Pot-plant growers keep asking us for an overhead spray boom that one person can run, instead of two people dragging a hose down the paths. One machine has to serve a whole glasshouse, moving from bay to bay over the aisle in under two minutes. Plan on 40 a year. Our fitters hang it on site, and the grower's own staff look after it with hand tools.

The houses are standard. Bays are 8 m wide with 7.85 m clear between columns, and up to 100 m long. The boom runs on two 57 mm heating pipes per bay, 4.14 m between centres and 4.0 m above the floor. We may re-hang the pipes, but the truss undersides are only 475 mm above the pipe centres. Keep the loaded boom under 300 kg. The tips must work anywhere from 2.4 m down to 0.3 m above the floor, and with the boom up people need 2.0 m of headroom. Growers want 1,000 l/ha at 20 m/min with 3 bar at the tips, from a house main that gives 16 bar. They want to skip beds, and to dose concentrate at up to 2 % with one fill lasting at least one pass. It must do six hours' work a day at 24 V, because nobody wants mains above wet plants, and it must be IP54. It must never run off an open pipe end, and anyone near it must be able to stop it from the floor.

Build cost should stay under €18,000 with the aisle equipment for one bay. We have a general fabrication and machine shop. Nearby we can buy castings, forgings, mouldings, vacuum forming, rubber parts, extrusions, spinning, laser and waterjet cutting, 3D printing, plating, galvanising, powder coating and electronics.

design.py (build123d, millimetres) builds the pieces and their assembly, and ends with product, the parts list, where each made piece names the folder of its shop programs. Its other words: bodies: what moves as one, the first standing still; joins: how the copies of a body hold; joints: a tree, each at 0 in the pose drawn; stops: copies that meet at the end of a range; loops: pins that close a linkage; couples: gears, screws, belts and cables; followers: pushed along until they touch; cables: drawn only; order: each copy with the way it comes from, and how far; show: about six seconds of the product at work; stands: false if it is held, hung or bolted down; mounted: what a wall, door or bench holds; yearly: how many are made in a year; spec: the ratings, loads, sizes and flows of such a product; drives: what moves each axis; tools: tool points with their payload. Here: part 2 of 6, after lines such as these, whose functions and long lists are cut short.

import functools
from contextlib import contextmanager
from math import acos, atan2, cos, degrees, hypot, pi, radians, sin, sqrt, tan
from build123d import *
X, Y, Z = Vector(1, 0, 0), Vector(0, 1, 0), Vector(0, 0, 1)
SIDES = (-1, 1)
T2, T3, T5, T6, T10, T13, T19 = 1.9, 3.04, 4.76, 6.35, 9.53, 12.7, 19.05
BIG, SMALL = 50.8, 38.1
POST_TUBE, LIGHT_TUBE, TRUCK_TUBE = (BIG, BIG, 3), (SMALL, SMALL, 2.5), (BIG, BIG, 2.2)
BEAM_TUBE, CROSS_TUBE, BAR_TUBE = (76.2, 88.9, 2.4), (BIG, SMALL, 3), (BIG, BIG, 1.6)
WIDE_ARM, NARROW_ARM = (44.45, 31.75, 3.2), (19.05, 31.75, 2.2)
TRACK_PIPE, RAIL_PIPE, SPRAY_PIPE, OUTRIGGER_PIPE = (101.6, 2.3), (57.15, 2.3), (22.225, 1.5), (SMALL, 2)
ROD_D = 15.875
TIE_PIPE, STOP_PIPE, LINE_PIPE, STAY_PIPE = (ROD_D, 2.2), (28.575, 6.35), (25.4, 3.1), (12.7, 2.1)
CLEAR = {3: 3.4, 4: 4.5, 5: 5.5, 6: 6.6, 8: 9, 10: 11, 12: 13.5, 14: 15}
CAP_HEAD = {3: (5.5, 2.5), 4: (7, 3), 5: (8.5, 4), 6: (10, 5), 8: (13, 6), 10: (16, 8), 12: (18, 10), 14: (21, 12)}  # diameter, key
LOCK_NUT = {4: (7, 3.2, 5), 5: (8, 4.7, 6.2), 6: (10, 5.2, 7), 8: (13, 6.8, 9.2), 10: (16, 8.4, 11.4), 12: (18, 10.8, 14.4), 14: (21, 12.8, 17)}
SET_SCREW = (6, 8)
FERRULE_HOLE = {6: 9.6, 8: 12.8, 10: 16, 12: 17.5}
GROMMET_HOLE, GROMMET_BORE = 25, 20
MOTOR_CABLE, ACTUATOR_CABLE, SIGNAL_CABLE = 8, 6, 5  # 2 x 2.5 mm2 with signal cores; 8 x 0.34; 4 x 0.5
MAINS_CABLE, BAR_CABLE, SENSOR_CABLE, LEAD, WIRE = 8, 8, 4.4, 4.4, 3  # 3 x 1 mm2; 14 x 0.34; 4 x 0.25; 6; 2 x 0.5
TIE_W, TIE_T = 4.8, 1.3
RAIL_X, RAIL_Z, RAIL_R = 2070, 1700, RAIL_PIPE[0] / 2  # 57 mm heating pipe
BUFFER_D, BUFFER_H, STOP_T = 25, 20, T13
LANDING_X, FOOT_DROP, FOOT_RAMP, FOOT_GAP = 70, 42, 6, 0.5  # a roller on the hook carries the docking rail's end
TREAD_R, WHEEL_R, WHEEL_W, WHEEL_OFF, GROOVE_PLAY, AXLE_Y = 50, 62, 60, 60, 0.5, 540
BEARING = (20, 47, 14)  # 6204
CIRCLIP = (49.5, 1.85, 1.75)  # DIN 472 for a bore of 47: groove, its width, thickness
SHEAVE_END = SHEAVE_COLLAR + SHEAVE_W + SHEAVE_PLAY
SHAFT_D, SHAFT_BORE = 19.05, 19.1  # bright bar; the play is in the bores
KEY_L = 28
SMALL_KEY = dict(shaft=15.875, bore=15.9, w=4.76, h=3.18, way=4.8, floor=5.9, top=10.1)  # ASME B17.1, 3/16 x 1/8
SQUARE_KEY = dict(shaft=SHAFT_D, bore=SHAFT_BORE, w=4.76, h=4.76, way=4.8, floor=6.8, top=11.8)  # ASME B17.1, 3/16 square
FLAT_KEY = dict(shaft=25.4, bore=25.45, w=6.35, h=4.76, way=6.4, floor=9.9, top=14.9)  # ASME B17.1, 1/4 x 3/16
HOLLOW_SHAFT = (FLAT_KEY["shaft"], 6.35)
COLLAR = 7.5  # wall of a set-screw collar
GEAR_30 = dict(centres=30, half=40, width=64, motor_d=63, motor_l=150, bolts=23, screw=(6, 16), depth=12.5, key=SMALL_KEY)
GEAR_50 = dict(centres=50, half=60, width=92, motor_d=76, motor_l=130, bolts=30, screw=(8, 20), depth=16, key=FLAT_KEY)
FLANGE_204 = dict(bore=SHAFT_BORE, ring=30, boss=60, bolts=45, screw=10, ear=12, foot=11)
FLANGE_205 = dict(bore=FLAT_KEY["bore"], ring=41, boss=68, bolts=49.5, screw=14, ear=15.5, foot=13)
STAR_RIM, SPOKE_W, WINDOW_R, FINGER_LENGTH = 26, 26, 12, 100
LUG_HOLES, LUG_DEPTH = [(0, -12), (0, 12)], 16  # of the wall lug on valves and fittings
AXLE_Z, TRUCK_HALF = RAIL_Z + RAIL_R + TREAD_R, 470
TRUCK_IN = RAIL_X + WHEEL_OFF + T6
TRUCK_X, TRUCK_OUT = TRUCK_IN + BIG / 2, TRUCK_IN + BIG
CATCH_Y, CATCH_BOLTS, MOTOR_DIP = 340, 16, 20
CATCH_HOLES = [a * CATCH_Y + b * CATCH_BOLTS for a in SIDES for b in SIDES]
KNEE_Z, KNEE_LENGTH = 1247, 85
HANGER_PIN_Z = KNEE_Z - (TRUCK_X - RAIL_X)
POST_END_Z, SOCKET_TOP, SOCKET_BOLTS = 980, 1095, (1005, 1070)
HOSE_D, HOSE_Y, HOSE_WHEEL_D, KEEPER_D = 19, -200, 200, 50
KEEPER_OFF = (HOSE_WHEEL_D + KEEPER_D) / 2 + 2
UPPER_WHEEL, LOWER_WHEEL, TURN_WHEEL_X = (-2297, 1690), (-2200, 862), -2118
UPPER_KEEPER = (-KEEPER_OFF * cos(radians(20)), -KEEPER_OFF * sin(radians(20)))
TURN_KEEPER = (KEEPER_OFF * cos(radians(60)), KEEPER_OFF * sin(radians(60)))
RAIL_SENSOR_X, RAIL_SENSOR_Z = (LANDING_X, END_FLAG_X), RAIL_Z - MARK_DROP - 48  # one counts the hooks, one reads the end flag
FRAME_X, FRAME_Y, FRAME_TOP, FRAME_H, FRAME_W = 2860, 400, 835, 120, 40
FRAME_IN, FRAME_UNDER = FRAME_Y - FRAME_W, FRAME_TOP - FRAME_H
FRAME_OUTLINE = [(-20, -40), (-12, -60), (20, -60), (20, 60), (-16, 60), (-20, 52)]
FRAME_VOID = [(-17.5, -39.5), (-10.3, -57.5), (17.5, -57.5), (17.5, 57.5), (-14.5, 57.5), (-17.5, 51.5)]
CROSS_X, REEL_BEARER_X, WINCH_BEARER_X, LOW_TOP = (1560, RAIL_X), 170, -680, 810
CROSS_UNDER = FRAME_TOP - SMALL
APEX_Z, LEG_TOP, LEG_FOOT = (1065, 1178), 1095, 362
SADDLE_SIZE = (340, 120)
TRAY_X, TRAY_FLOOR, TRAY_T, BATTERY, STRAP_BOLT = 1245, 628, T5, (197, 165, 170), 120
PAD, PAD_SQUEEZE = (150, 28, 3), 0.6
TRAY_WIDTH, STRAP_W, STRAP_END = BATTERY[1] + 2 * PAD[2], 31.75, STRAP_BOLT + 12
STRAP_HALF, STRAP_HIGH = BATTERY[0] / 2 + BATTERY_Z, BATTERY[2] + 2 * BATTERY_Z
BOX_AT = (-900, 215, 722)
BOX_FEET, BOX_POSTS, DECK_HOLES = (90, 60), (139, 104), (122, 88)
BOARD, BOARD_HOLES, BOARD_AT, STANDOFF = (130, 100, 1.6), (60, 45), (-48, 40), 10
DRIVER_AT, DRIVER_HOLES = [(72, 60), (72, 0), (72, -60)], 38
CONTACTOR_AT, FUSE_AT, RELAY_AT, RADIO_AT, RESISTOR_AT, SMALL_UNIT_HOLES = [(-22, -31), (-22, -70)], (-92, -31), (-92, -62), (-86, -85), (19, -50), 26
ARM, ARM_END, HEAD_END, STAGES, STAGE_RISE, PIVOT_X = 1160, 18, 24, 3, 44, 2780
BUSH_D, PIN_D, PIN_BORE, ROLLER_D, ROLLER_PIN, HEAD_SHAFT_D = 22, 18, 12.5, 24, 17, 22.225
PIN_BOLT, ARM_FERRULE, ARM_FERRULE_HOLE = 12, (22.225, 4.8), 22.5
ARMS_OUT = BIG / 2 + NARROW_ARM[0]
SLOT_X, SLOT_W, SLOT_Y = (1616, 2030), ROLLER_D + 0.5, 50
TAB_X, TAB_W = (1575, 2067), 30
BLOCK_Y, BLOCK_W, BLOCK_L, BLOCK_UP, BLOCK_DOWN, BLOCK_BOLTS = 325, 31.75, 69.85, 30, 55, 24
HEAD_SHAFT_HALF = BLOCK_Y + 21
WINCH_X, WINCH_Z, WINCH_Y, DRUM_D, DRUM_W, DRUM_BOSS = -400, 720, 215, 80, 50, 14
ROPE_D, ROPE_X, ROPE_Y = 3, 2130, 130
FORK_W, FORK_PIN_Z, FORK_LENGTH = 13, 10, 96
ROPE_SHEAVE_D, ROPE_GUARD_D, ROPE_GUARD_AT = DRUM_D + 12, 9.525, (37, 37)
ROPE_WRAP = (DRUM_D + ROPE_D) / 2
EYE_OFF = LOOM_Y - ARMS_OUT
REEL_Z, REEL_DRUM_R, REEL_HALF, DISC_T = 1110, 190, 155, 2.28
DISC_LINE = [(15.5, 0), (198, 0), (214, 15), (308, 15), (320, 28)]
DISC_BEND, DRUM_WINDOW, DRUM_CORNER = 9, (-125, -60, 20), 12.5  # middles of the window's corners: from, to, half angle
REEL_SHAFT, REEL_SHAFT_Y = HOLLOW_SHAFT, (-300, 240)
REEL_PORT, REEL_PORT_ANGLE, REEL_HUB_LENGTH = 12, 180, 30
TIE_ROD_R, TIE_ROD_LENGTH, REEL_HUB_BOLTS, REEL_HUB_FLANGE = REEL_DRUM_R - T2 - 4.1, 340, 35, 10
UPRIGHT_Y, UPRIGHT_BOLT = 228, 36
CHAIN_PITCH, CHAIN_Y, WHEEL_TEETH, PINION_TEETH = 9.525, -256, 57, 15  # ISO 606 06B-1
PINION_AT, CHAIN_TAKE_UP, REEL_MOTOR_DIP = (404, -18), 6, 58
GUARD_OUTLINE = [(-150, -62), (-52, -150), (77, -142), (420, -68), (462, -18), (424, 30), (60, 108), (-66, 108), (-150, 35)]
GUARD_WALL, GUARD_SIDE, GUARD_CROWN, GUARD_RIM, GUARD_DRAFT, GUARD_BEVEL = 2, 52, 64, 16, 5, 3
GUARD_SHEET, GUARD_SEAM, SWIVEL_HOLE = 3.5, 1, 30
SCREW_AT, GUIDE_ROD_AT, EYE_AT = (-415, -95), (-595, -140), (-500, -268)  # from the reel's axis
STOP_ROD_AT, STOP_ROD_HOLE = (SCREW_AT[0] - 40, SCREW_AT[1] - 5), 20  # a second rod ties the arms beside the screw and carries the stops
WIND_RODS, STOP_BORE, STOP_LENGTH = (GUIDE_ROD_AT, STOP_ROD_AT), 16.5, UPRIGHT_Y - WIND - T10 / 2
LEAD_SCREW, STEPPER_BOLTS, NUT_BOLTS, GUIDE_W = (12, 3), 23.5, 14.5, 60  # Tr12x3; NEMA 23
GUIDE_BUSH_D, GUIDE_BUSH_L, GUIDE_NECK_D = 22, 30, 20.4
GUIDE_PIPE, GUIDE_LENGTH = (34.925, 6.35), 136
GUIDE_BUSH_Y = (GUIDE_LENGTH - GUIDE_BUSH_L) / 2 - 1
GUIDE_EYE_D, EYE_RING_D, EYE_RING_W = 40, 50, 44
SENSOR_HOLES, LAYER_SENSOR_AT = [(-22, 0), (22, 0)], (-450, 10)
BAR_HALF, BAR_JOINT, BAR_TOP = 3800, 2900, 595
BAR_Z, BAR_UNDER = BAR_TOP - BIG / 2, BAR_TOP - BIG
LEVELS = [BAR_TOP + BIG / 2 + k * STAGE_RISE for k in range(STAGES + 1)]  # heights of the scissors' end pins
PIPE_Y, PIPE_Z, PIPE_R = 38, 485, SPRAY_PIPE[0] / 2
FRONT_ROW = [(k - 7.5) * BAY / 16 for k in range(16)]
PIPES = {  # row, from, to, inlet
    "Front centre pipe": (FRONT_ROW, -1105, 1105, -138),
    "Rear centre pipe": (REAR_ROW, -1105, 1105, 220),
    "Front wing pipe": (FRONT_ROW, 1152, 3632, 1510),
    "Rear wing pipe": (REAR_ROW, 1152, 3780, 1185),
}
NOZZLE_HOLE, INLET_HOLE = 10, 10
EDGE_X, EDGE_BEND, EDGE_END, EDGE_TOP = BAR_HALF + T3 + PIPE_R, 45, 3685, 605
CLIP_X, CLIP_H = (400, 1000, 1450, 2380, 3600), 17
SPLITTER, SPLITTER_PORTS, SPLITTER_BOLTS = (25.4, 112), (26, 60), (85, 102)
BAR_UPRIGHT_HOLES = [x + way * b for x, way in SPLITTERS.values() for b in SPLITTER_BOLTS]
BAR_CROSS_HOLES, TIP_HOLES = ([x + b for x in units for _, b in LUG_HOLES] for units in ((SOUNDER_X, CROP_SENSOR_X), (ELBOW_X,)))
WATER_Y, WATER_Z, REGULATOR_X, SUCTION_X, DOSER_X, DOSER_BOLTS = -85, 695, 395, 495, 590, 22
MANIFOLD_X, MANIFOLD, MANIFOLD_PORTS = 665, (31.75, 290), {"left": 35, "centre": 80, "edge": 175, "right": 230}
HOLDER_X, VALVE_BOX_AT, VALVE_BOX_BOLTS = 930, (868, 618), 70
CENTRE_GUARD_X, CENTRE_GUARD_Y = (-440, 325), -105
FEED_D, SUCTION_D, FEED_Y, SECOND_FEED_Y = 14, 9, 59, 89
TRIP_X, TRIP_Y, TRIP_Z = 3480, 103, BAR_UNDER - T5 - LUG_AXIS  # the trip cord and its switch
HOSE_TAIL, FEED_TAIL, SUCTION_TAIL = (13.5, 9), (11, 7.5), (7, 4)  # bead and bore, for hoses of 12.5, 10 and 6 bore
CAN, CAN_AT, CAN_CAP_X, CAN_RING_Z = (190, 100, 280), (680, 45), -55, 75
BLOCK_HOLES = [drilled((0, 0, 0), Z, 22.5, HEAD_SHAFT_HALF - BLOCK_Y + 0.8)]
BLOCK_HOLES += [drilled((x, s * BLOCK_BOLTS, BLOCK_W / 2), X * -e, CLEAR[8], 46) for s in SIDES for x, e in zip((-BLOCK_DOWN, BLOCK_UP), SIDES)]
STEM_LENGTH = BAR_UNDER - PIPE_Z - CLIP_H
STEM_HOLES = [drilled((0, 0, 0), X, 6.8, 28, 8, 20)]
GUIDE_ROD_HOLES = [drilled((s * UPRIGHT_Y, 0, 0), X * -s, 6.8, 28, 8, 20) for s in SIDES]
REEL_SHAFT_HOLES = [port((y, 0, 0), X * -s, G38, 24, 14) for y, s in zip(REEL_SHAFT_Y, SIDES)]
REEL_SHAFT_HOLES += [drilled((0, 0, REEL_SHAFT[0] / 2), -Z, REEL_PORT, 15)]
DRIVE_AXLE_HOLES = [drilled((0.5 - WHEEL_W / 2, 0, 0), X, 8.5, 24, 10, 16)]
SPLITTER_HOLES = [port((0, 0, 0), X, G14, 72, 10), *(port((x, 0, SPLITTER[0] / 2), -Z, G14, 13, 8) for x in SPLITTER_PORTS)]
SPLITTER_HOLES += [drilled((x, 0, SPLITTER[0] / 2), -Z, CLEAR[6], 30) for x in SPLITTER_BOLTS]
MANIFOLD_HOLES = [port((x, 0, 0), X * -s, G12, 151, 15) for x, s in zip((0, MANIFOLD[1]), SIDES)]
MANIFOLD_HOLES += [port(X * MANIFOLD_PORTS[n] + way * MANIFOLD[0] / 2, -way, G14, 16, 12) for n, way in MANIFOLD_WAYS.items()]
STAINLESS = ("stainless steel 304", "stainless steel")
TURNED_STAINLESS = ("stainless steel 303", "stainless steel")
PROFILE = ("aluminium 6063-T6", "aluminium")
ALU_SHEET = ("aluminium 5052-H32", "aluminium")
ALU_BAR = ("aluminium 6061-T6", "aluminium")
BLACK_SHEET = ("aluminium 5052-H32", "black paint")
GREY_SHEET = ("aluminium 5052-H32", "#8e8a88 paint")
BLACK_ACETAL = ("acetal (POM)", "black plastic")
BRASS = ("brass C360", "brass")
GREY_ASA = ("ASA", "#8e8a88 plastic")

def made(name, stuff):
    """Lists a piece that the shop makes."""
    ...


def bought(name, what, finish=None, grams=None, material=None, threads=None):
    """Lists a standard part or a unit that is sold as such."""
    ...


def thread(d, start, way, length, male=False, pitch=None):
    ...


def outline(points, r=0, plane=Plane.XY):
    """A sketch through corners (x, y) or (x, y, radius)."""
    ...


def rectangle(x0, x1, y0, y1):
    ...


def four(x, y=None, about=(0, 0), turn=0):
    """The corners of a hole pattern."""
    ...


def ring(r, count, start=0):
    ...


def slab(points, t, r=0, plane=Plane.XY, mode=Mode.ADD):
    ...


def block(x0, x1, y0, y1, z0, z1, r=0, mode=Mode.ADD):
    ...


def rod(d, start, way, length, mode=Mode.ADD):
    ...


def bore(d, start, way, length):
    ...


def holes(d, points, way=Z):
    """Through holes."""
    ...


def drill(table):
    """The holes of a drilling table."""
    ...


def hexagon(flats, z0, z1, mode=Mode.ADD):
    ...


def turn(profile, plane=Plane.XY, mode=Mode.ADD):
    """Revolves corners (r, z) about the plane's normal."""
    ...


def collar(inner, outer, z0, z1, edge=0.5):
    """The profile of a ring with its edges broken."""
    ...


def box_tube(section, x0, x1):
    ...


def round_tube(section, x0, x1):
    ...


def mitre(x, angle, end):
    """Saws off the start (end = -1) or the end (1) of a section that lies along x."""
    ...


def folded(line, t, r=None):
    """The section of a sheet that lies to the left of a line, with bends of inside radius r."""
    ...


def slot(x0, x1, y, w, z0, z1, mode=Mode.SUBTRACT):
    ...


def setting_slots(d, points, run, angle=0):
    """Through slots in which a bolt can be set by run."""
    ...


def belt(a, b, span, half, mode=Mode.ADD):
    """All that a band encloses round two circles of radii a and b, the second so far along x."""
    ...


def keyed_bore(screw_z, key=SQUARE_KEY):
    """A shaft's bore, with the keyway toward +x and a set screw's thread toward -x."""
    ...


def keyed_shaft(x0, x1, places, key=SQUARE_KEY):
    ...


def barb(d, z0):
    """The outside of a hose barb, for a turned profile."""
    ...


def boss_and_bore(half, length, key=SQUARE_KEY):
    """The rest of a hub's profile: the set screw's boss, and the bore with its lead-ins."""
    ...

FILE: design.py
@made("Rope guard", PROFILE)
def make_rope_guard():
    with BuildPart() as p:  # keeps a slack rope in its groove
        rod(ROPE_GUARD_D, (-T6, 0, 0), X, T6 + SHEAVE_END)
    return p.part


# ======== Trucks and hangers


@made("Truck beam", STAINLESS)
def make_truck_beam():
    with BuildPart() as p:
        box_tube(TRUCK_TUBE, -TRUCK_HALF, TRUCK_HALF)
        holes(FERRULE_HOLE[8], [(y, 0) for y in CATCH_HOLES], Y)
    return p.part


def cheek(high):
    """Laps the truck beam's end; the origin is on the axle."""
    lap = TRUCK_HALF - AXLE_Y
    slab([(lap - 70, -20), (lap, -20), (-30, -high), (42, -high), (42, high), (-30, high), (lap, 20), (lap - 70, 20)], T6, 10)


@made("Axle cheek", STAINLESS)
def make_axle_cheek():
    with BuildPart() as p:
        cheek(38)
        holes(CLEAR[12], [(0, 0)])
    return p.part


@made("Cheek spacer", STAINLESS)
def make_cheek_spacer():
    with BuildPart() as p:  # between the two axle cheeks
        round_tube(LINE_PIPE, -BIG / 2, BIG / 2)
    return p.part


@made("Bearing cheek", STAINLESS)
def make_bearing_cheek():
    with BuildPart() as p:
        cheek(62)
        holes(26, [(0, 0)])
        holes(CLEAR[10], [(0, s * FLANGE_204["bolts"]) for s in SIDES])
        holes(9, four(GEAR_30["bolts"], turn=MOTOR_DIP))  # a driver reaches the gearmotor's screws through these
    return p.part


@made("Motor cheek", STAINLESS)
def make_motor_cheek():
    with BuildPart() as p:
        cheek(42)
        holes(26, [(0, 0)])
        holes(CLEAR[6], four(GEAR_30["bolts"], turn=MOTOR_DIP))
    return p.part


DRIVE_KEYS = (0, TRUCK_OUT + T6 + GEAR_30["width"] / 2 - RAIL_X)
JOURNAL, JOURNAL_EDGE = (DRIVE_KEYS[1] - GEAR_30["width"] / 2 + 1, DRIVE_KEYS[1] + 46), 0.8  # from the shoulder to the end


@made("Drive axle", STAINLESS)
def make_drive_axle():
    with BuildPart() as p:
        keyed_shaft(0.5 - WHEEL_W / 2, JOURNAL[0], DRIVE_KEYS[:1])
        keyed_shaft(*JOURNAL, DRIVE_KEYS[1:], SMALL_KEY)
        chamfer(p.faces().sort_by(Axis.X)[-1].edges(), JOURNAL_EDGE)
        drill(DRIVE_AXLE_HOLES)
    return p.part


@made("Rail catch", STAINLESS)
def make_rail_catch():
    drop = AXLE_Z - RAIL_Z + RAIL_R + 5 + T5
    with BuildPart() as p:  # reaches under the rail, so that a wheel can't climb off
        slab(folded([(0, 20), (0, -drop), (TRUCK_IN - RAIL_X + 4, -drop)], T5), 64, plane=Plane.XY.offset(-32))
        holes(CLEAR[8], [(0, 0, s * CATCH_BOLTS) for s in SIDES], X)
    return p.part


@made("Left hanger", STAINLESS)
def make_left_hanger():
    length = AXLE_Z - BIG / 2 - KNEE_Z
    with BuildPart() as p:
        box_tube(TRUCK_TUBE, 0, length + BIG)
        mitre(length, -22.5, 1)
    return p.part


@made("Hanger knee", STAINLESS)
def make_hanger_knee():
    with BuildPart() as p:
        box_tube(TRUCK_TUBE, -BIG, KNEE_LENGTH)
        mitre(0, 22.5, -1)
    return p.part


@made("Hanger lug", STAINLESS)
def make_hanger_lug():
    pin = (TRUCK_X - RAIL_X) * sqrt(2)
    with BuildPart() as p:
        slab([(25, -20, 4), (pin + 20, -20, 18), (pin + 20, 20, 18), (25, 20, 4)], T5)
        holes(CLEAR[12], [(pin, 0)])
    return p.part


@made("Right hanger", STAINLESS)
def make_right_hanger():
    with BuildPart() as p:
        box_tube(TRUCK_TUBE, 0, AXLE_Z - BIG / 2 - POST_END_Z)
    return p.part


@made("Hanger cheek", STAINLESS)
def make_hanger_cheek():
    with BuildPart() as p:
        slab(rectangle(-24, TRUCK_X - RAIL_X + 15, 5, 115), T5, 10)
        holes(CLEAR[12], [(0, z - POST_END_Z) for z in SOCKET_BOLTS])
    return p.part


@made("Sensor arm", STAINLESS)
def make_sensor_arm():
    root = RAIL_X - TRUCK_IN
    with BuildPart() as p:  # reaches from the right hanger under the rail
        slab([(root, -22, 0), (-10, -30), (LANDING_X + 18, -30), (LANDING_X + 18, 30), (-10, 30), (root, 22, 0)], T3, 6)
        holes(CLEAR[4], [(x, y) for x in RAIL_SENSOR_X for y, _ in SENSOR_HOLES])
    return p.part


@made("Guide arm", STAINLESS)
def make_guide_arm():
    x, z = -TRUCK_OUT - UPPER_WHEEL[0], AXLE_Z - UPPER_WHEEL[1]
    u, v = UPPER_KEEPER
    with BuildPart() as p:
        slab([(x, z - 22, 0), (x, z + 22, 0), (55, z + 22), (-10, 15), (u - 22, v + 10), (u - 10, v - 22), (14, -14), (74, z - 22)], T5, 12)
        holes(CLEAR[10], [(0, 0), UPPER_KEEPER])
    return p.part


@made("Guide shelf", STAINLESS)
def make_guide_shelf():
    u, v = TURN_KEEPER
    with BuildPart() as p:
        slab([(-62, -25), (18, -25), (u + 22, v), (u + 12, v + 20), (-62, v + 20)], T5, 8)
        holes(CLEAR[10], [(0, 0), TURN_KEEPER])
    return p.part


# ======== Frame


def frame_rail(half):
    with BuildPart() as p:
        slab(FRAME_OUTLINE, 2 * half + 2, plane=Plane.YZ.offset(-half - 1))
        slab(FRAME_VOID, 2 * half + 2, plane=Plane.YZ.offset(-half - 1), mode=Mode.SUBTRACT)
        for s in SIDES:
            mitre(s * (half - FRAME_W / 2), -45 * s, s)
    return p.part


@made("Frame side", PROFILE)
def make_frame_side():
    return frame_rail(FRAME_X)


@made("Frame end", PROFILE)
def make_frame_end():
    with BuildPart() as p:
        add(frame_rail(FRAME_Y))
        bore(8, (0, 4, 0), -Z, FRAME_H)  # vent and drain
    return p.part


@made("Cross member", PROFILE)
def make_cross_member():
    with BuildPart() as p:
        box_tube(CROSS_TUBE, -FRAME_IN, FRAME_IN)
        bore(6, (0, 0, 0), -Z, SMALL)  # vent and drain
    return p.part


@made("Reel bearer", PROFILE)
def make_reel_bearer():
    with BuildPart() as p:
        add(make_cross_member())
        holes(FERRULE_HOLE[8], [(s * (UPRIGHT_Y + UPRIGHT_BOLT), 0) for s in SIDES])
    return p.part


LEG_SLOPE = degrees(atan2(LEG_TOP - FRAME_TOP, LEG_FOOT - BIG / 2))


@made("Trestle leg", PROFILE)
def make_trestle_leg():
    length = hypot(LEG_TOP - FRAME_TOP, LEG_FOOT - BIG / 2)
    with BuildPart() as p:
        box_tube(LIGHT_TUBE, -BIG, length + BIG)
        mitre(0, LEG_SLOPE - 90, -1)
        mitre(length, LEG_SLOPE, 1)
        bore(6, (90, 0, 0), -Y, SMALL)  # vent and drain
    return p.part


@made("Trestle head", PROFILE)
def make_trestle_head():
    with BuildPart() as p:
        box_tube(POST_TUBE, *(z - HANGER_PIN_Z for z in APEX_Z))
        holes(FERRULE_HOLE[12], [(0, 0)])
    return p.part


@made("Hanger socket", PROFILE)
def make_hanger_socket():
    with BuildPart() as p:
        box_tube(POST_TUBE, 0, SOCKET_TOP - FRAME_TOP)
        holes(FERRULE_HOLE[12], [(z - FRAME_TOP, 0) for z in SOCKET_BOLTS])
        holes(8, [(16, 0)], Y)  # drain
    return p.part


@made("Saddle gusset", ALU_SHEET)
def make_saddle_gusset():
    length, high = SADDLE_SIZE
    with BuildPart() as p:
        slab([(0, 0), (length, 0), (length, 15), (110, high, 150), (0, high)], T6)
    return p.part


@made("Pivot shelf", ALU_SHEET)
def make_pivot_shelf():
    with BuildPart() as p:
        slab(rectangle(PIVOT_X - FRAME_X + FRAME_W, FRAME_X - FRAME_W - PIVOT_X, -25, FRAME_IN - BLOCK_Y - BLOCK_W / 2), T6)
        holes(CLEAR[8], [(s * BLOCK_BOLTS, 0) for s in SIDES])
    return p.part


@made("Pivot block", BLACK_ACETAL)
def make_pivot_block():
    with BuildPart() as p:
        block(-BLOCK_DOWN, BLOCK_UP, -BLOCK_L / 2, BLOCK_L / 2, 0, BLOCK_W)
        drill(BLOCK_HOLES)
    return p.part


@made("Upper slot plate", ALU_SHEET)
def make_upper_slot_plate():
    with BuildPart() as p:
        slab(rectangle(CROSS_X[0] - 20, CROSS_X[1] + 20, -24, CROSS_UNDER - LEVELS[-1]), T6, 3)
        slot(*SLOT_X, 0, SLOT_W, 0, T6)
    return p.part


@made("Sheave bracket", ALU_SHEET)
def make_sheave_bracket():
    x, z = RAIL_X - ROPE_X + ROPE_WRAP, CROSS_UNDER - WINCH_Z
    with BuildPart() as p:
        slab([(x - 24, z), (-22, -20, 15), (22, -20, 15), (58, 42, 12), (x + 24, z)], T6)
        holes(ROPE_GUARD_D + 0.2, [ROPE_GUARD_AT])
        holes(CLEAR[10], [(0, 0)])
    return p.part


@made("Wheel bracket", ALU_SHEET)
def make_wheel_bracket():
    x, z = -RAIL_X - BIG / 2 - LOWER_WHEEL[0], FRAME_TOP - LOWER_WHEEL[1]
    with BuildPart() as p:
        slab([(x, z - SMALL + 3, 0), (x, z - 3, 0), (20, 30), (-30, 30), (-18, -KEEPER_OFF - 18), (20, -KEEPER_OFF - 18)], T6, 14)
        holes(CLEAR[10], [(0, 0), (0, -KEEPER_OFF)])
    return p.part


def winch_plate(d, bolts):
    """Between two cross members; the shaft goes in from below."""
    x0, x1, top = WINCH_BEARER_X + BIG / 2 - WINCH_X, -REEL_BEARER_X - BIG / 2 - WINCH_X, LOW_TOP - WINCH_Z - 3
    with BuildPart() as p:
        slab([(x0, top, 0), (x0, top - 32, 0), (-65, -44), (-15, -44, 4), (-15, 16, 14), (15, 16, 14), (15, -44, 4), (65, -44), (x1, top - 32, 0), (x1, top, 0)], T6, 15)
        holes(d, bolts)
    return p.part


@made("Winch motor plate", ALU_SHEET)
def make_winch_motor_plate():
    return winch_plate(CLEAR[8], four(GEAR_50["bolts"]))


@made("Winch bearing plate", ALU_SHEET)
def make_winch_bearing_plate():
    return winch_plate(CLEAR[14], [(s * FLANGE_205["bolts"], 0) for s in SIDES])


WINCH_KEYS = (-WINCH_Y - T6 - GEAR_50["width"] / 2, -ROPE_Y, ROPE_Y)


@made("Winch shaft", STAINLESS)
def make_winch_shaft():
    x0, x1 = WINCH_KEYS[0] - 62, WINCH_Y + 48
    with BuildPart() as p:
        keyed_shaft(x0, x1, WINCH_KEYS, FLAT_KEY)
        bore(HOLLOW_SHAFT[0] - 2 * HOLLOW_SHAFT[1], (x0, 0, 0), X, x1 - x0)
    return p.part


@made("Rope drum", ALU_BAR)
def make_rope_drum():
    half, r, rim = DRUM_W / 2, DRUM_D / 2, DRUM_D / 2 + 9
    with BuildPart() as p:
        turn([(rim - 1, -half), (rim, 1 - half), (rim, 4 - half), (r, 4 - half), (r, half - 4), (rim, half - 4), (rim, half - 1), (rim - 1, half),
              *boss_and_bore(half, DRUM_BOSS, FLAT_KEY)])
        keyed_bore(half + DRUM_BOSS / 2, FLAT_KEY)
        bore(4, (0, r + 3, 0), Z, DRUM_W)  # the rope's swaged end sits behind this hole
    return p.part


@made("Battery tray", ALU_SHEET)
def make_battery_tray():
    half = TRAY_WIDTH / 2 + TRAY_T
    with BuildPart() as p:
        slab(folded([(-half, 40), (-half, -TRAY_T), (half, -TRAY_T), (half, 180)], TRAY_T), 2 * STRAP_BOLT + 30, plane=Plane.YZ.offset(-STRAP_BOLT - 15))
        holes(CLEAR[6], [(s * STRAP_BOLT, 0) for s in SIDES])
    return p.part


@made("Battery pad", ("rubber EPDM", "black rubber"))
def make_battery_pad():
    with BuildPart() as p:
        slab(four(PAD[0] / 2, PAD[1] / 2), PAD[2], 3)
    return p.part


@made("Battery strap", STAINLESS)
def make_battery_strap():
    x, high, end = STRAP_HALF, STRAP_HIGH, STRAP_END
    with BuildPart() as p:
        slab(folded([(-end, 0), (-x, 0), (-x, high), (x, high), (x, 0), (end, 0)], T2), STRAP_W, plane=Plane.XZ.offset(-STRAP_W / 2))
        holes(CLEAR[6], [(s * STRAP_BOLT, 0) for s in SIDES])
    return p.part


@made("Box shelf", ALU_SHEET)
def make_box_shelf():
    with BuildPart() as p:
        slab([(-110, -80, 10), (110, -80, 10), (110, FRAME_IN - BOX_AT[1]), (-110, FRAME_IN - BOX_AT[1])], T5)
        holes(CLEAR[6], four(*BOX_FEET))
    return p.part


@made("Reel shield", ALU_SHEET)
def make_reel_shield():
    with BuildPart() as p:
        slab(folded([(-190, 24), (-190, 0), (190, 0), (190, 24)], T2), 285, plane=Plane.XY.offset(-30))
        slab(rectangle(-170, 115, -2, 70), 10, 10, Plane.XZ.offset(-5), Mode.SUBTRACT)  # the hose's window
    return p.part


@made("Hanging tab", ALU_SHEET)
def make_hanging_tab():
    with BuildPart() as p:
        slab([(-18, -26, 6), (18, -26, 6), (18, 90), (-18, 90)], T5)
        holes(CLEAR[6], LUG_HOLES)
    return p.part


@made("Deck plate", ("galvanised steel DX51D", "zinc steel"))
def make_deck_plate():
    with BuildPart() as p:
        slab(four(DECK_HOLES[0] + 8, DECK_HOLES[1] + 8), T3, 6)
        holes(CLEAR[4], four(*DECK_HOLES))
        holes(3, four(*BOARD_HOLES, about=BOARD_AT))
        holes(3, [(x + s * DRIVER_HOLES, y) for x, y in DRIVER_AT for s in SIDES])
        holes(3, [(x + s * SMALL_UNIT_HOLES, y) for x, y in (*CONTACTOR_AT, FUSE_AT, RELAY_AT, RADIO_AT) for s in SIDES])
        holes(3, [(RESISTOR_AT[0], RESISTOR_AT[1] + s * SMALL_UNIT_HOLES) for s in SIDES])
    return p.part


@made("Controller board", ("FR4", "green plastic"))
def make_controller_board():
    with BuildPart() as p:
        slab(four(BOARD[0] / 2, BOARD[1] / 2), BOARD[2])
        holes(3.2, four(*BOARD_HOLES))
    return p.part


# ======== Scissors

ARM_PINS = [(-ARM / 2, 0), (0, 0), (ARM / 2, 0)]


@made("Inner arm", PROFILE)
def make_inner_arm():
    with BuildPart() as p:
        box_tube(WIDE_ARM, -ARM / 2 - ARM_END, ARM / 2 + ARM_END)
        holes(BUSH_D, ARM_PINS, Y)
    return p.part


@made("Outer arm", PROFILE)
def make_outer_arm():
    with BuildPart() as p:
        box_tube(NARROW_ARM, -ARM / 2 - ARM_END, ARM / 2 + ARM_END)
        holes(ARM_FERRULE_HOLE, ARM_PINS, Y)
    return p.part


@made("Head arm", PROFILE)
def make_head_arm():
    with BuildPart() as p:
        box_tube(NARROW_ARM, -ARM / 2 - ARM_END, ARM / 2 + HEAD_END)
        holes(ARM_FERRULE_HOLE, ARM_PINS[:2], Y)
        holes(22.5, ARM_PINS[2:], Y)
    return p.part


@made("Head shaft", PROFILE)
def make_head_shaft():
    with BuildPart() as p:
        rod(HEAD_SHAFT_D, (-HEAD_SHAFT_HALF, 0, 0), X, 2 * HEAD_SHAFT_HALF)
    return p.part


@made("Head brace", ALU_SHEET)
def make_head_brace():
    x = (ARM - HEAD_SHAFT_D) / 2
    with BuildPart() as p:
        slab([(100, ARMS_OUT), (160, ARMS_OUT), (x, 262), (x, 300), (100, ARMS_OUT + 6)], T6)
    return p.part


def eye(x):
    end, neck, foot = x + 19, 12, 22
    with BuildPart() as p:  # welded on by its folded foot
        slab(folded([(0, foot), (0, 0), (end, 0)], T3), 50, plane=Plane.XZ.offset(-25))
        slab([(0, -13), (neck, -13), (end, -24, 16), (end, 24, 16), (neck, 13), (0, 13)], foot, mode=Mode.INTERSECT)
        holes(GROMMET_HOLE, [(x, 0)])
    return p.part


@made("Hose eye", ALU_SHEET)
def make_hose_eye():
    return eye(EYE_OFF)


@made("Arm bush", BLACK_ACETAL)
def make_arm_bush():
    with BuildPart() as p:  # pressed into the arm
        turn(collar(PIN_D, BUSH_D + 0.08, 0.25 - BIG / 2, BIG / 2 - 0.25))
    return p.part


def pin_sleeve(d, length):
    with BuildPart() as p:
        turn(collar(PIN_BORE, d, 0, length, 0.3))
    return p.part


@made("Arm sleeve", TURNED_STAINLESS)
def make_arm_sleeve():
    return pin_sleeve(PIN_D - 0.25, BIG)


@made("Roller sleeve", TURNED_STAINLESS)
def make_roller_sleeve():
    return pin_sleeve(PIN_D - 0.1, ROLLER_PIN)


@made("Roller spacer", TURNED_STAINLESS)
def make_roller_spacer():
    return pin_sleeve(BUSH_D, NARROW_ARM[0])


@made("Slot roller", BLACK_ACETAL)
def make_slot_roller():
    r, a, flange, end = ROLLER_D / 2, PIN_D / 2, SLOT_Y + T6 + 0.8 - ARMS_OUT, ROLLER_PIN - 0.2
    with BuildPart() as p:
        turn([(a + 0.3, 0.2), (r - 0.5, 0.2), (r, 0.7), (r, flange), (r + 3.5, flange), (r + 3.5, end), (a + 0.3, end), (a, end - 0.3), (a, 0.5)])
    return p.part


# ======== Reel


@made("Reel disc", GREY_SHEET)
def make_reel_disc():
    with BuildPart() as p:
        turn(folded(DISC_LINE[::-1], DISC_T, DISC_BEND))
        holes(CLEAR[8], ring(TIE_ROD_R, 4, 45))
        holes(CLEAR[6], ring(REEL_HUB_BOLTS, 4, 45))
    return p.part


@made("Reel drum", ALU_SHEET)
def make_reel_drum():
    x0, x1, half = DRUM_WINDOW
    with BuildPart() as p:  # the hose leaves by the window on a tangent, and a hand reaches its end through it
        round_tube((2 * REEL_DRUM_R, T2), -REEL_HALF, REEL_HALF)
        for x, angle in rectangle(x0, x1, -half, half):
            bore(2 * DRUM_CORNER, (x, 0, 0), Z.rotate(Axis.X, angle), REEL_DRUM_R + 5)
        for wider, angle in ((DRUM_CORNER, half), (0, half + degrees(DRUM_CORNER / REEL_DRUM_R))):
            section = outline(rectangle(x0 - wider, x1 + wider, REEL_DRUM_R - 5, REEL_DRUM_R + 5), plane=Plane.XZ.rotated((-angle, 0, 0)))
            revolve(section, Axis.X, 2 * angle, mode=Mode.SUBTRACT)
    return p.part


@made("Reel hub", ALU_BAR)
def make_reel_hub():
    a, boss, end = FLAT_KEY["bore"] / 2, REEL_SHAFT[0] / 2 + COLLAR + 2, REEL_HUB_LENGTH
    with BuildPart() as p:
        turn([(a + 0.5, 0), (43, 0), (43.5, 0.5), (43.5, REEL_HUB_FLANGE - 0.5), (43, REEL_HUB_FLANGE), (boss, REEL_HUB_FLANGE), (boss, end - 1), (boss - 1, end), (a + 0.5, end), (a, end - 0.5), (a, 0.5)])
        holes(6, ring(REEL_HUB_BOLTS, 4, 45))
        keyed_bore(23, FLAT_KEY)
    return p.part


REEL_KEYS = (CHAIN_Y - 6, *(s * (REEL_HALF + DISC_T + REEL_HUB_LENGTH / 2) for s in SIDES))


@made("Reel shaft", STAINLESS)
def make_reel_shaft():
    with BuildPart() as p:  # carries the water; both ends G3/8
        keyed_shaft(*REEL_SHAFT_Y, REEL_KEYS, FLAT_KEY)
        bore(REEL_SHAFT[0] - 2 * REEL_SHAFT[1], (REEL_SHAFT_Y[0], 0, 0), X, REEL_SHAFT_Y[1] - REEL_SHAFT_Y[0])
        drill(REEL_SHAFT_HOLES)
    return p.part

def upright(head, side):
    """A side of the reel's stand, with the level wind's arm; the foot is folded toward side * z."""
    base, (u, v), (a, b) = LOW_TOP - REEL_Z, SCREW_AT, GUIDE_ROD_AT
    foot = [(base + 30, 0), (base, 0), (base, side * (UPRIGHT_BOLT + 16))]
    arm = [(u + 30, v + 34), (u - 32, v + 34), (u - 45, v + 8), (a - 24, b + 14), (a - 16, b - 22), (u - 45, v - 30), (u - 32, v - 34), (u + 32, v - 34)]
    slab([(-200, base + 30, 0), (200, base + 30, 0), (200, base + 45), (50, base + 80), *head[0], *arm, *head[1], (-50, base + 80), (-200, base + 45)], T5, 8, Plane.XY.offset(min(side, 0) * T5))
    slab(folded(foot[::-side], T5), 400, plane=Plane.YZ.offset(-200))
    holes(32, [(0, 0)])
    holes(CLEAR[14], [(0, s * FLANGE_205["bolts"]) for s in SIDES])
    holes(CLEAR[8], WIND_RODS)
    for s in SIDES:
        bore(CLEAR[8], (s * REEL_BEARER_X, base, side * UPRIGHT_BOLT), Y, T5)


def guard_outline(out):
    """The guard's corners, moved out."""
    points = [Vector(p) for p in GUARD_OUTLINE]
    ways = [(b - a).normalized() for a, b in zip(points, points[1:] + points[:1])]
    return [tuple(p + (a + b).cross(Z) * (out / (1 + a.dot(b))))[:2] for p, a, b in zip(points, ways[-1:] + ways, ways)]


def on_rim(edge, share):
    a, b = (Vector(guard_outline(9)[k]) for k in (edge - 1, edge))
    return tuple(a + (b - a) * share)[:2]


GUARD_SCREWS = [on_rim(*spot) for spot in ((0, 0.5), (2, 0.2), (2, 0.7), (3, 0.7), (6, 0.3), (7, 0.2), (7, 0.8))]


@made("Front upright", GREY_SHEET)
def make_front_upright():
    rim = guard_outline(GUARD_RIM)
    with BuildPart() as p:
        upright(([(50, -162), *rim[2:], (rim[0][0], -42)], [(rim[0][0] + 6, -78), (-50, -175)]), 1)
        setting_slots(26, [PINION_AT], CHAIN_TAKE_UP)
        setting_slots(CLEAR[6], four(GEAR_30["bolts"], about=PINION_AT, turn=REEL_MOTOR_DIP), CHAIN_TAKE_UP)
        holes(4, GUARD_SCREWS)
        holes(10, [SCREW_AT])
    return p.part


@made("Rear upright", GREY_SHEET)
def make_rear_upright():
    with BuildPart() as p:
        upright(([(50, 72, 30), (-50, 72, 30), (-50, -25, 20)], [(-50, -150, 20)]), -1)
        holes(38.5, [SCREW_AT])
        holes(CLEAR[5], four(STEPPER_BOLTS, about=SCREW_AT))
    return p.part


def guard_body():
    """The guard's inside: drafted sides under a roof of facets that meet at the hub."""
    points = [Vector(p) for p in GUARD_OUTLINE]
    with BuildPart() as p:
        block(-200, 500, -200, 200, -5, GUARD_CROWN - GUARD_WALL)
        for a, b in zip(points, points[1:] + points[:1]):
            out = (b - a).normalized().cross(Z)
            eaves = a + Z * GUARD_SIDE - out * GUARD_SIDE * tan(radians(GUARD_DRAFT))
            slope = (GUARD_CROWN - GUARD_SIDE) / (eaves.dot(out) - 35)
            for normal in (out + Z * tan(radians(GUARD_DRAFT)), Z + out * slope):
                split(bisect_by=Plane(eaves, z_dir=-normal).offset(GUARD_WALL))
            split(bisect_by=Plane(eaves, z_dir=-(out + Z)).offset(GUARD_WALL + GUARD_BEVEL))  # eases the sheet over the edge
    return p.part


def guard_plan(side):
    """One half of the guard from the front. They part at the hub, and come off sideways past the swivel."""
    with BuildSketch() as plan:
        add(outline(guard_outline(GUARD_RIM), 8))
        split(bisect_by=Plane((side * GUARD_SEAM / 2, 0, 0), z_dir=X * side))
        Circle(SWIVEL_HOLE / 2, mode=Mode.SUBTRACT)
    return plan.sketch


def guard_half(side):
    with BuildPart() as p:
        add(guard_body())
        offset(amount=GUARD_WALL)
        split(bisect_by=Plane.XY)
        slab(guard_outline(GUARD_RIM + 2), GUARD_WALL)
        add(guard_body(), mode=Mode.SUBTRACT)
        extrude(guard_plan(side), GUARD_CROWN + 5, dir=Z, mode=Mode.INTERSECT)
        holes(CLEAR[5], GUARD_SCREWS)
    return p.part


@made("Chain guard", GREY_ASA)
def make_chain_guard():
    return guard_half(1)


@made("Guard cap", GREY_ASA)
def make_guard_cap():
    return guard_half(-1)


PINION_KEYS = (CHAIN_Y - 6, -UPRIGHT_Y + GEAR_30["width"] / 2)


@made("Pinion shaft", STAINLESS)
def make_pinion_shaft():
    with BuildPart() as p:
        keyed_shaft(PINION_KEYS[0] - 16, PINION_KEYS[1] + 46, PINION_KEYS, SMALL_KEY)
    return p.part


@made("Guide rod", STAINLESS)
def make_guide_rod():
    with BuildPart() as p:
        rod(ROD_D, (-UPRIGHT_Y, 0, 0), X, 2 * UPRIGHT_Y)
        drill(GUIDE_ROD_HOLES)
    return p.part


@made("Stop tube", ALU_BAR)
def make_stop_tube():
    with BuildPart() as p:  # it bears on the arm, where a set screw keeps it
        round_tube(STOP_PIPE, 0, STOP_LENGTH)
        bore(STOP_BORE, (0, 0, 0), X, STOP_LENGTH)
        bore(SET_SCREW[0], (STOP_LENGTH / 2, 0, 0), Z, 30)
    return p.part


@made("Guide plate", BLACK_SHEET)
def make_guide_plate():
    (u, v), (a, b), (e, f), (m, n) = SCREW_AT, GUIDE_ROD_AT, EYE_AT, LAYER_SENSOR_AT
    top, foot = n - T6, f + EYE_RING_D / 2
    with BuildPart() as p:
        slab([(u + 24, v - 18), (u + 24, top), (m - 50, top), (m - 50, v), (a - 28, b + 24), (a - 28, b - 22), (e - 27, foot), (e + 27, foot)], T10, 6, Plane.XY.offset(-T10 / 2))
        holes(GUIDE_PIPE[0] + 0.2, [GUIDE_ROD_AT])
        holes(20.4, [SCREW_AT])
        holes(STOP_ROD_HOLE, [STOP_ROD_AT])
        holes(CLEAR[4], [(u, v + s * NUT_BOLTS) for s in SIDES])
    return p.part


@made("Guide sleeve", (ALU_BAR[0], BLACK_SHEET[1]))
def make_guide_sleeve():
    with BuildPart() as p:  # so long that the screw, which pushes beside it, can't cock it
        round_tube(GUIDE_PIPE, -GUIDE_LENGTH / 2, GUIDE_LENGTH / 2)
        for s in SIDES:
            bore(SET_SCREW[0], (s * GUIDE_BUSH_Y, 0, 0), Z, 30)
    return p.part


@made("Guide bush", BLACK_ACETAL)
def make_guide_bush():
    r, neck = GUIDE_BUSH_D / 2, GUIDE_NECK_D / 2
    profile = collar(16, GUIDE_BUSH_D, -GUIDE_BUSH_L / 2, GUIDE_BUSH_L / 2)
    with BuildPart() as p:  # a set screw's tip in the groove keeps it
        turn([*profile[:3], (r, -3.5), (neck, -3.5), (neck, 3.5), (r, 3.5), *profile[3:]])
    return p.part


@made("Eye ring", (ALU_BAR[0], BLACK_SHEET[1]))
def make_eye_ring():
    with BuildPart() as p:
        turn(collar(GUIDE_EYE_D, EYE_RING_D, -EYE_RING_W / 2, EYE_RING_W / 2))
    return p.part


@made("Fairlead ring", ALU_BAR)
def make_fairlead_ring():
    return make_eye_ring()  # holds the hose clear of scissor and control box as the level wind sweeps it


@made("Guide eye", BLACK_ACETAL)
def make_guide_eye():
    a, r, bead = HOSE_D / 2 + 3, GUIDE_EYE_D / 2 - 0.05, GUIDE_EYE_D / 2 + 0.35
    half, seat = GUIDE_W / 2, EYE_RING_W / 2 + 0.1
    with BuildPart() as p:  # its beads snap out on both sides of the ring
        turn([(r - 2, -half), (r - 0.5, -half), (bead, 4 - half), (bead, -seat), (r, -seat), (r, seat), (bead, seat), (bead, half - 4), (r - 0.5, half), (r - 2, half),
              (a, half - 20), (a, 20 - half)])
    return p.part


@made("Sensor shelf", BLACK_SHEET)
def make_sensor_shelf():
    with BuildPart() as p:
        slab(four(GUIDE_W / 2, 50), T6, 5)
        holes(CLEAR[4], SENSOR_HOLES)
    return p.part


# ======== Spray bar


def stepped_holes(places, way):
    """For an M6 screw, and for its ferrule on that side."""
    holes(CLEAR[6], [(x, 0) for x in places], way)
    for x in places:
        bore(FERRULE_HOLE[6], (x, 0, 0), way, BIG)


@made("Bar tube", STAINLESS)
def make_bar_tube():
    with BuildPart() as p:
        box_tube(BAR_TUBE, -BAR_JOINT, BAR_JOINT)
        stepped_holes(BAR_UPRIGHT_HOLES, -Z)
        stepped_holes(BAR_CROSS_HOLES, Y)
    return p.part


@made("Bar tip", STAINLESS)
def make_bar_tip():
    with BuildPart() as p:  # butt-welded on and ground flush, as tube comes in 6 m lengths
        box_tube(BAR_TUBE, BAR_JOINT, BAR_HALF)
        stepped_holes(TIP_HOLES, -Y)
    return p.part


@made("Bar end plate", STAINLESS)
def make_bar_end_plate():
    with BuildPart() as p:
        slab(rectangle(-PIPE_Y - 15, 30, -30, 30), T3, 5)
    return p.part


@made("Pivot lug", STAINLESS)
def make_pivot_lug():
    with BuildPart() as p:
        slab([(-35, -65), (35, -65), (17, 17), (-17, 17)], T3, 10)
        holes(PIN_BORE, [(0, 0)])
    return p.part


@made("Slot tab", STAINLESS)
def make_slot_tab():
    with BuildPart() as p:
        slab(four(TAB_W / 2, SLOT_Y + 12), T5, 3)
    return p.part


@made("Lower slot plate", STAINLESS)
def make_lower_slot_plate():
    with BuildPart() as p:
        slab(rectangle(TAB_X[0] - 12, TAB_X[1] + 12, BAR_TOP + T5 - LEVELS[0], 23), T6, 3)
        slot(*SLOT_X, 0, SLOT_W, 0, T6)
    return p.part


@made("Rope lug", STAINLESS)
def make_rope_lug():
    with BuildPart() as p:
        slab([(BIG / 2, -23), (75, -23, 20), (ROPE_Y + 14, -10, 8), (ROPE_Y + 14, 23, 8), (BIG / 2, 23)], T3)
        holes(CLEAR[6], [(ROPE_Y, FORK_PIN_Z)])
        holes(GROMMET_HOLE, [(FEED_Y, 0)])
    return p.part


@made("Bar eye", STAINLESS)
def make_bar_eye():
    return eye(FEED_Y - BIG / 2)


@made("Cord arm", STAINLESS)
def make_cord_arm():
    end, z = SECOND_FEED_Y + 22, TRIP_Z - BAR_Z
    with BuildPart() as p:  # carries two hoses and the trip cord
        slab([(BIG / 2, -19, 0), (TRIP_Y - 14, -19), (TRIP_Y - 8, z - 9), (end, z - 9), (end, 19), (BIG / 2, 19, 0)], T3, 6)
        holes(GROMMET_HOLE, [(FEED_Y, 0), (SECOND_FEED_Y, 0)])
        holes(6, [(TRIP_Y, z)])
    return p.part


@made("Switch tab", STAINLESS)
def make_switch_tab():
    with BuildPart() as p:
        slab(rectangle(-TRIP_Y, 14, -22, 22), T5, 5)
        holes(CLEAR[6], LUG_HOLES)
    return p.part


@made("Pipe stem", STAINLESS)
def make_pipe_stem():
    with BuildPart() as p:
        rod(SHAFT_D, (0, 0, 0), X, STEM_LENGTH)
        drill(STEM_HOLES)
    return p.part


@made("Pipe clip", ("acetal (POM)", "grey plastic"))
def make_pipe_clip():
    with BuildPart() as p:  # one half of a twin clip
        slab([(-PIPE_Y - 17, 0.75), (PIPE_Y + 17, 0.75), (PIPE_Y + 17, CLIP_H, 12), (-PIPE_Y - 17, CLIP_H, 12)], T19, plane=Plane.YZ.offset(-T19 / 2))
        holes(SPRAY_PIPE[0], [(0, s * PIPE_Y) for s in SIDES], X)
        holes(CLEAR[8], [(0, 0)])
    return p.part


def nozzles_on(pipe):
    row, x0, x1, _ = PIPES[pipe]
    return [x for x in row if x0 < x < x1]


def spray_pipe(name):
    _, x0, x1, inlet = PIPES[name]
    with BuildPart() as p:
        round_tube(SPRAY_PIPE, x0, x1)
        bore(INLET_HOLE, (inlet, 0, 0), Z, 20)
        for x in nozzles_on(name):
            bore(NOZZLE_HOLE, (x, 0, 0), -Z, 20)
    return p.part


@made("Front centre pipe", STAINLESS)
def make_front_centre_pipe():
    return spray_pipe("Front centre pipe")


@made("Rear centre pipe", STAINLESS)
def make_rear_centre_pipe():
    return spray_pipe("Rear centre pipe")


@made("Front wing pipe", STAINLESS)
def make_front_wing_pipe():
    return spray_pipe("Front wing pipe")


@made("Rear wing pipe", STAINLESS)
def make_rear_wing_pipe():
    return spray_pipe("Rear wing pipe")


@made("Edge pipe", STAINLESS)
def make_edge_pipe():
    with BuildPart() as p:
        with BuildLine():
            FilletPolyline((0, 0, EDGE_TOP - PIPE_Z), (0, 0, 0), (EDGE_END - EDGE_X, 0, 0), radius=EDGE_BEND)
        with BuildSketch(Plane.XY.offset(EDGE_TOP - PIPE_Z)):
            Circle(PIPE_R)
            Circle(PIPE_R - SPRAY_PIPE[1], mode=Mode.SUBTRACT)
        sweep()
        bore(NOZZLE_HOLE, (FRONT_ROW[-1] - EDGE_X, 0, 0), -Z, 20)
    return p.part


@made("Inlet barb", STAINLESS)
def make_inlet_barb():
    with BuildPart() as p:  # for hose of 10 bore
        turn([(3.5, -3), (INLET_HOLE / 2 - 0.1, -3), (INLET_HOLE / 2 - 0.1, 0), (7, 0), (7, 8), *barb(FEED_TAIL[0], 8), (3.5, 32)])
    return p.part


@made("Reel barb", STAINLESS)
def make_reel_barb():
    a, r = HOSE_TAIL[1] / 2, REEL_PORT / 2 - 0.1
    with BuildPart() as p:  # for hose of 12.5 bore
        turn([(a, -3), (r, -3), (r, 0), (7.5, 0), (7.5, 8), *barb(HOSE_TAIL[0], 8), (a, 32)])
    return p.part


@made("End barb", STAINLESS)
def make_end_barb():
    with BuildPart() as p:  # for hose of 10 bore
        turn([(3.5, 0), (PIPE_R, 0), (PIPE_R, 4), (7, 8), *barb(FEED_TAIL[0], 8), (3.5, 32)])
    return p.part


@made("Splitter", BRASS)
def make_splitter():
    half = SPLITTER[0] / 2
    with BuildPart() as p:  # three ports G1/4
        block(0, SPLITTER[1], -half, half, -half, half)
        drill(SPLITTER_HOLES)
    return p.part


@made("Manifold", BRASS)
def make_manifold():
    half = MANIFOLD[0] / 2
    with BuildPart() as p:  # ends G1/2, four ports G1/4
        block(0, MANIFOLD[1], -half, half, -half, half)
        drill(MANIFOLD_HOLES)
    return p.part


@made("Valve plate", STAINLESS)
def make_valve_plate():
    z, box = WATER_Z - BAR_Z, VALVE_BOX_AT[1] - BAR_Z
    with BuildPart() as p:
        slab([(DOSER_X - 60, -18), (HOLDER_X + 35, -18), (HOLDER_X + 35, z + 28), (HOLDER_X - 10, z + 28), (HOLDER_X - 10, z - 28), (DOSER_X + 70, z - 28),
              (DOSER_X + 40, z + 20), (DOSER_X - 40, z + 20)], T3, 8)
        holes(CLEAR[6], [(DOSER_X + s * DOSER_BOLTS, z) for s in SIDES] + [(VALVE_BOX_AT[0] + s * VALVE_BOX_BOLTS, box) for s in SIDES])
    return p.part


@made("Manifold holder", STAINLESS)
def make_manifold_holder():
    x, half = -WATER_Y - BIG / 2 - T3, MANIFOLD[0] / 2 + 0.3
    with BuildPart() as p:
        slab([(-25, -24, 6), (x, -24), (x, 24), (-25, 24, 6)], T3)
        slab(four(half), T3, mode=Mode.SUBTRACT)
    return p.part


@made("Can holder", STAINLESS)
def make_can_holder():
    x = CAN[0] / 2 + 8
    with BuildPart() as p:
        slab(folded([(-x, CAN_RING_Z), (-x, 0), (x, 0), (x, CAN_RING_Z)], T3), CAN[1], plane=Plane.XZ.offset(-CAN[1] / 2))
    return p.part


@made("Can ring", STAINLESS)
def make_can_ring():
    x, y = CAN[0] / 2, CAN[1] / 2
    with BuildPart() as p:
        slab(four(x + 16, y + 16), T3, 12)
        slab(four(x + 2, y + 2), T3, 14, mode=Mode.SUBTRACT)
    return p.part


@made("Centre guard", STAINLESS)
def make_centre_guard():
    x0, x1 = CENTRE_GUARD_X
    with BuildPart() as p:
        slab(folded([(x0, -BIG / 2), (x0, CENTRE_GUARD_Y), (x1, CENTRE_GUARD_Y), (x1, -BIG / 2)], T3), 62, plane=Plane.XY.offset(-62))
    return p.part


# ======== Standard parts


@functools.cache
def make_screw(d, length):
    head, key = CAP_HEAD[d]
    with BuildPart() as p:
        turn([(0, -length), (0.4 * d, -length), (d / 2, 0.1 * d - length), (d / 2, 0), (head / 2, 0), (head / 2, 0.9 * d), (0.45 * head, d), (0, d)])
        hexagon(key, 0.45 * d, d, Mode.SUBTRACT)
    return p.part


@functools.cache
def make_nut(d):
    flats, high, over = LOCK_NUT[d]
    with BuildPart() as p:
        hexagon(flats, 0, high)
        turn([(0, high), (0.47 * flats, high), (0.4 * flats, over), (0, over)])
        holes(d, [(0, 0)])
    return p.part


def plain_ring(inner, outer, high):
    with BuildPart() as p:
        rod(outer, (0, 0, 0), Z, high)
        holes(inner, [(0, 0)])
    return p.part


@bought("Washer M4", "ISO7089 M4", "stainless steel", material=STAINLESS[0])
def make_washer_m4():
    return plain_ring(4.3, 9, 0.8)


@bought("Washer M6", "ISO7089 M6", "stainless steel", material=STAINLESS[0])
def make_washer_m6():
    return plain_ring(6.4, 12, 1.6)


@bought("Washer M8", "ISO7089 M8", "stainless steel", material=STAINLESS[0])
def make_washer_m8():
    return plain_ring(8.4, 16, 1.6)


@bought("Washer M12", "ISO7089 M12", "stainless steel", material=STAINLESS[0])
def make_washer_m12():
    return plain_ring(13, 24, 2.5)


@bought("Wide washer", "large washer ISO 7093 for M10, A2", "stainless steel", 12, STAINLESS[0])
def make_wide_washer():
    return plain_ring(10.5, 30, 2.5)


@bought("Set screw with thread lock", "ISO4026 M6x8", "stainless steel", material=STAINLESS[0])
def make_set_screw_with_thread_lock():
    with BuildPart() as p:
        turn([(0, -8), (2.4, -8), (3, -7.4), (3, 0), (0, 0)])
        hexagon(3, -3.1, 0, Mode.SUBTRACT)
    return p.part


@bought("Tie rod", f"ROD M8x{TIE_ROD_LENGTH}", "stainless steel", material=STAINLESS[0])
def make_tie_rod():
    with BuildPart() as p:
        rod(8, (0, 0, 0), -Z, TIE_ROD_LENGTH)
    return p.part


def parallel_key(key):
    with BuildPart() as p:
        slot((key["w"] - KEY_L) / 2, (KEY_L - key["w"]) / 2, 0, key["w"], key["floor"], key["floor"] + key["h"], Mode.ADD)
    return p.part


@bought("Key", "parallel key 3/16 x 3/16 x 28, stainless", "stainless steel", 5, STAINLESS[0])
def make_key():
    return parallel_key(SQUARE_KEY)


@bought("Small key", "parallel key 3/16 x 1/8 x 28, stainless", "stainless steel", 3, STAINLESS[0])
def make_small_key():
    return parallel_key(SMALL_KEY)


@bought("Flat key", "parallel key 1/4 x 3/16 x 28, stainless", "stainless steel", 6, STAINLESS[0])
def make_flat_key():
    return parallel_key(FLAT_KEY)


@bought("Circlip", "internal circlip DIN 472, 47 x 1.75, stainless", "stainless steel", 7, "stainless spring steel 301")
def make_circlip():
    with BuildPart() as p:
        rod(CIRCLIP[0], (0, 0, 0), Z, CIRCLIP[2])
        holes(42.7, [(1, 0)])
        block(17, 23, -10, 10, 0, CIRCLIP[2], 2.5)
        block(0, 30, -4, 4, 0, CIRCLIP[2], mode=Mode.SUBTRACT)
        holes(2.5, [(19.8, s * 7) for s in SIDES])
    return p.part


@bought("Bearing inner ring", "BEARING 6204")
def make_bearing_inner_ring():
    return plain_ring(BEARING[0], 28.6, BEARING[2])


@bought("Bearing outer ring", "BEARING 6204")
def make_bearing_outer_ring():
    return plain_ring(29, BEARING[1], BEARING[2])


@bought("Buffer", "rubber buffer 25 x 20 with M8 stud", "black rubber", 22, "rubber EPDM", [thread(8, (0, 0, 0), -Z, 9, True)])
def make_buffer():
    with BuildPart() as p:
        turn([(0, -9), (4, -9), (4, 0), (BUFFER_D / 2, 0), (BUFFER_D / 2, 8), (2, BUFFER_H), (0, BUFFER_H)])
    return p.part


def pipe_end_plug(section):
    r = section[0] / 2 - section[1] + 0.04
    with BuildPart() as p:
        turn([(0, 0), (r - 3, 0), (r - 3, -16), (r - 1, -16), (r, -14), (r, 0), (section[0] / 2 - 0.5, 0), (section[0] / 2 - 1, 1.5), (0, 1.5)])
    return p.part


@bought("Rail plug", "ribbed end plug for 57 mm tube", "#d6d3c6 plastic", 12, "LDPE")
def make_rail_plug():
    return pipe_end_plug(RAIL_PIPE)


@bought("Track plug", "ribbed end plug for 102 mm tube", "#d6d3c6 plastic", 28, "LDPE")
def make_track_plug():
    return pipe_end_plug(TRACK_PIPE)


@bought("Grommet", "open grommet 20 x 25 for 3 mm sheet", "black rubber", 3, "rubber EPDM")
def make_grommet():
    a, b = GROMMET_BORE / 2, GROMMET_HOLE / 2
    with BuildPart() as p:
        turn([(a, -2), (b, -2), (b + 1.2, 0), (b, 0), (b, T3), (b + 1.2, T3), (b, T3 + 2), (a, T3 + 2)])
    return p.part


def cable_tie(w, h, *load):
    """As drawn tight round a section and what lies on its top; load: the corners of that, from +x, above the top."""
    line = [(-w / 2, -h / 2), (w / 2, -h / 2), (w / 2, h / 2), *((x, h / 2 + y) for x, y in load), (-w / 2, h / 2)]
    with BuildPart() as p:
        with BuildSketch() as band:
            Polygon(*line, align=None)
            offset(amount=TIE_T)
            Polygon(*line, align=None, mode=Mode.SUBTRACT)
        extrude(band.sketch, TIE_W / 2, both=True)
        block(w / 2 + TIE_T / 2, w / 2 + 6, -4, 4, -4, 4, 1)
    return p.part


def tie_named(name, length):
    return bought(name, f"cable tie {TIE_W} x {length}, UV-proof", "black plastic", round(length / 130), "PA6")


@tie_named("Beam tie", 430)
def make_beam_tie():
    return cable_tie(*BEAM_TUBE[:2], (22, HOSE_D), (12, HOSE_D), (-18, MAINS_CABLE))


@tie_named("Loom tie", 370)
def make_loom_tie():
    return cable_tie(*BEAM_TUBE[1::-1], (22, ACTUATOR_CABLE), (-22, ACTUATOR_CABLE))


@tie_named("Outrigger tie", 200)
def make_outrigger_tie():
    r, d = OUTRIGGER_PIPE[0] / 2, MAINS_CABLE
    with BuildPart() as p:
        belt(r + TIE_T, d / 2 + TIE_T, r + d / 2, TIE_W / 2)
        belt(r, d / 2, r + d / 2, TIE_W, Mode.SUBTRACT)
        block(-r - 6, -r - TIE_T / 2, -4, 4, -4, 4, 1)
    return p.part


@tie_named("Spine tie", 200)
def make_spine_tie():
    return cable_tie(SMALL, SMALL, (9, MAINS_CABLE), (-9, MAINS_CABLE))


@tie_named("Rail tie", 370)
def make_rail_tie():
    return cable_tie(FRAME_W, FRAME_H, (19, MOTOR_CABLE), (-19, MOTOR_CABLE))


@tie_named("Cross tie", 250)
def make_cross_tie():
    return cable_tie(SMALL, BIG, (2, MOTOR_CABLE), (-2, MOTOR_CABLE))


@tie_named("Tube tie", 250)
def make_tube_tie():
    return cable_tie(BIG, BIG, (23, MOTOR_CABLE), (-23, MOTOR_CABLE))


@bought("Rope fork", "adjustable fork terminal for 3 mm wire rope, with swaged M6 stud and lock nut, stainless", "stainless steel", 50, STAINLESS[0])
def make_rope_fork():
    with BuildPart() as p:  # its stud levels the bar, 10 each way
        slab([(-8, -9, 7), (8, -9, 7), (8, 24, 3), (-8, 24, 3)], FORK_W, plane=Plane.XY.offset(-FORK_W / 2))
        rod(9.5, (0, 20, 0), Y, 32)
        slab(ring(5.8, 6), 5, plane=Plane((0, 52, 0), z_dir=Y))
        rod(6, (0, 20, 0), Y, FORK_LENGTH - 20)
        block(-9, 9, -10, 16, -T3 / 2, T3 / 2, mode=Mode.SUBTRACT)
        holes(CLEAR[6], [(0, 0)])
    return p.part


@bought("Wheel finger", "fixed cylindrical handle 22 x 100 with M8 stud", "black plastic", 55, "PA6", [thread(8, (0, 0, 0), -Z, 20, True)])
def make_wheel_finger():
    with BuildPart() as p:  # wheels and fingers idle; the house's trailing hose that they guide is left out
        turn([(0, -20), (4, -20), (4, 0), (9, 0), (11, 30), (11, FINGER_LENGTH, 5), (0, FINGER_LENGTH)])
    return p.part
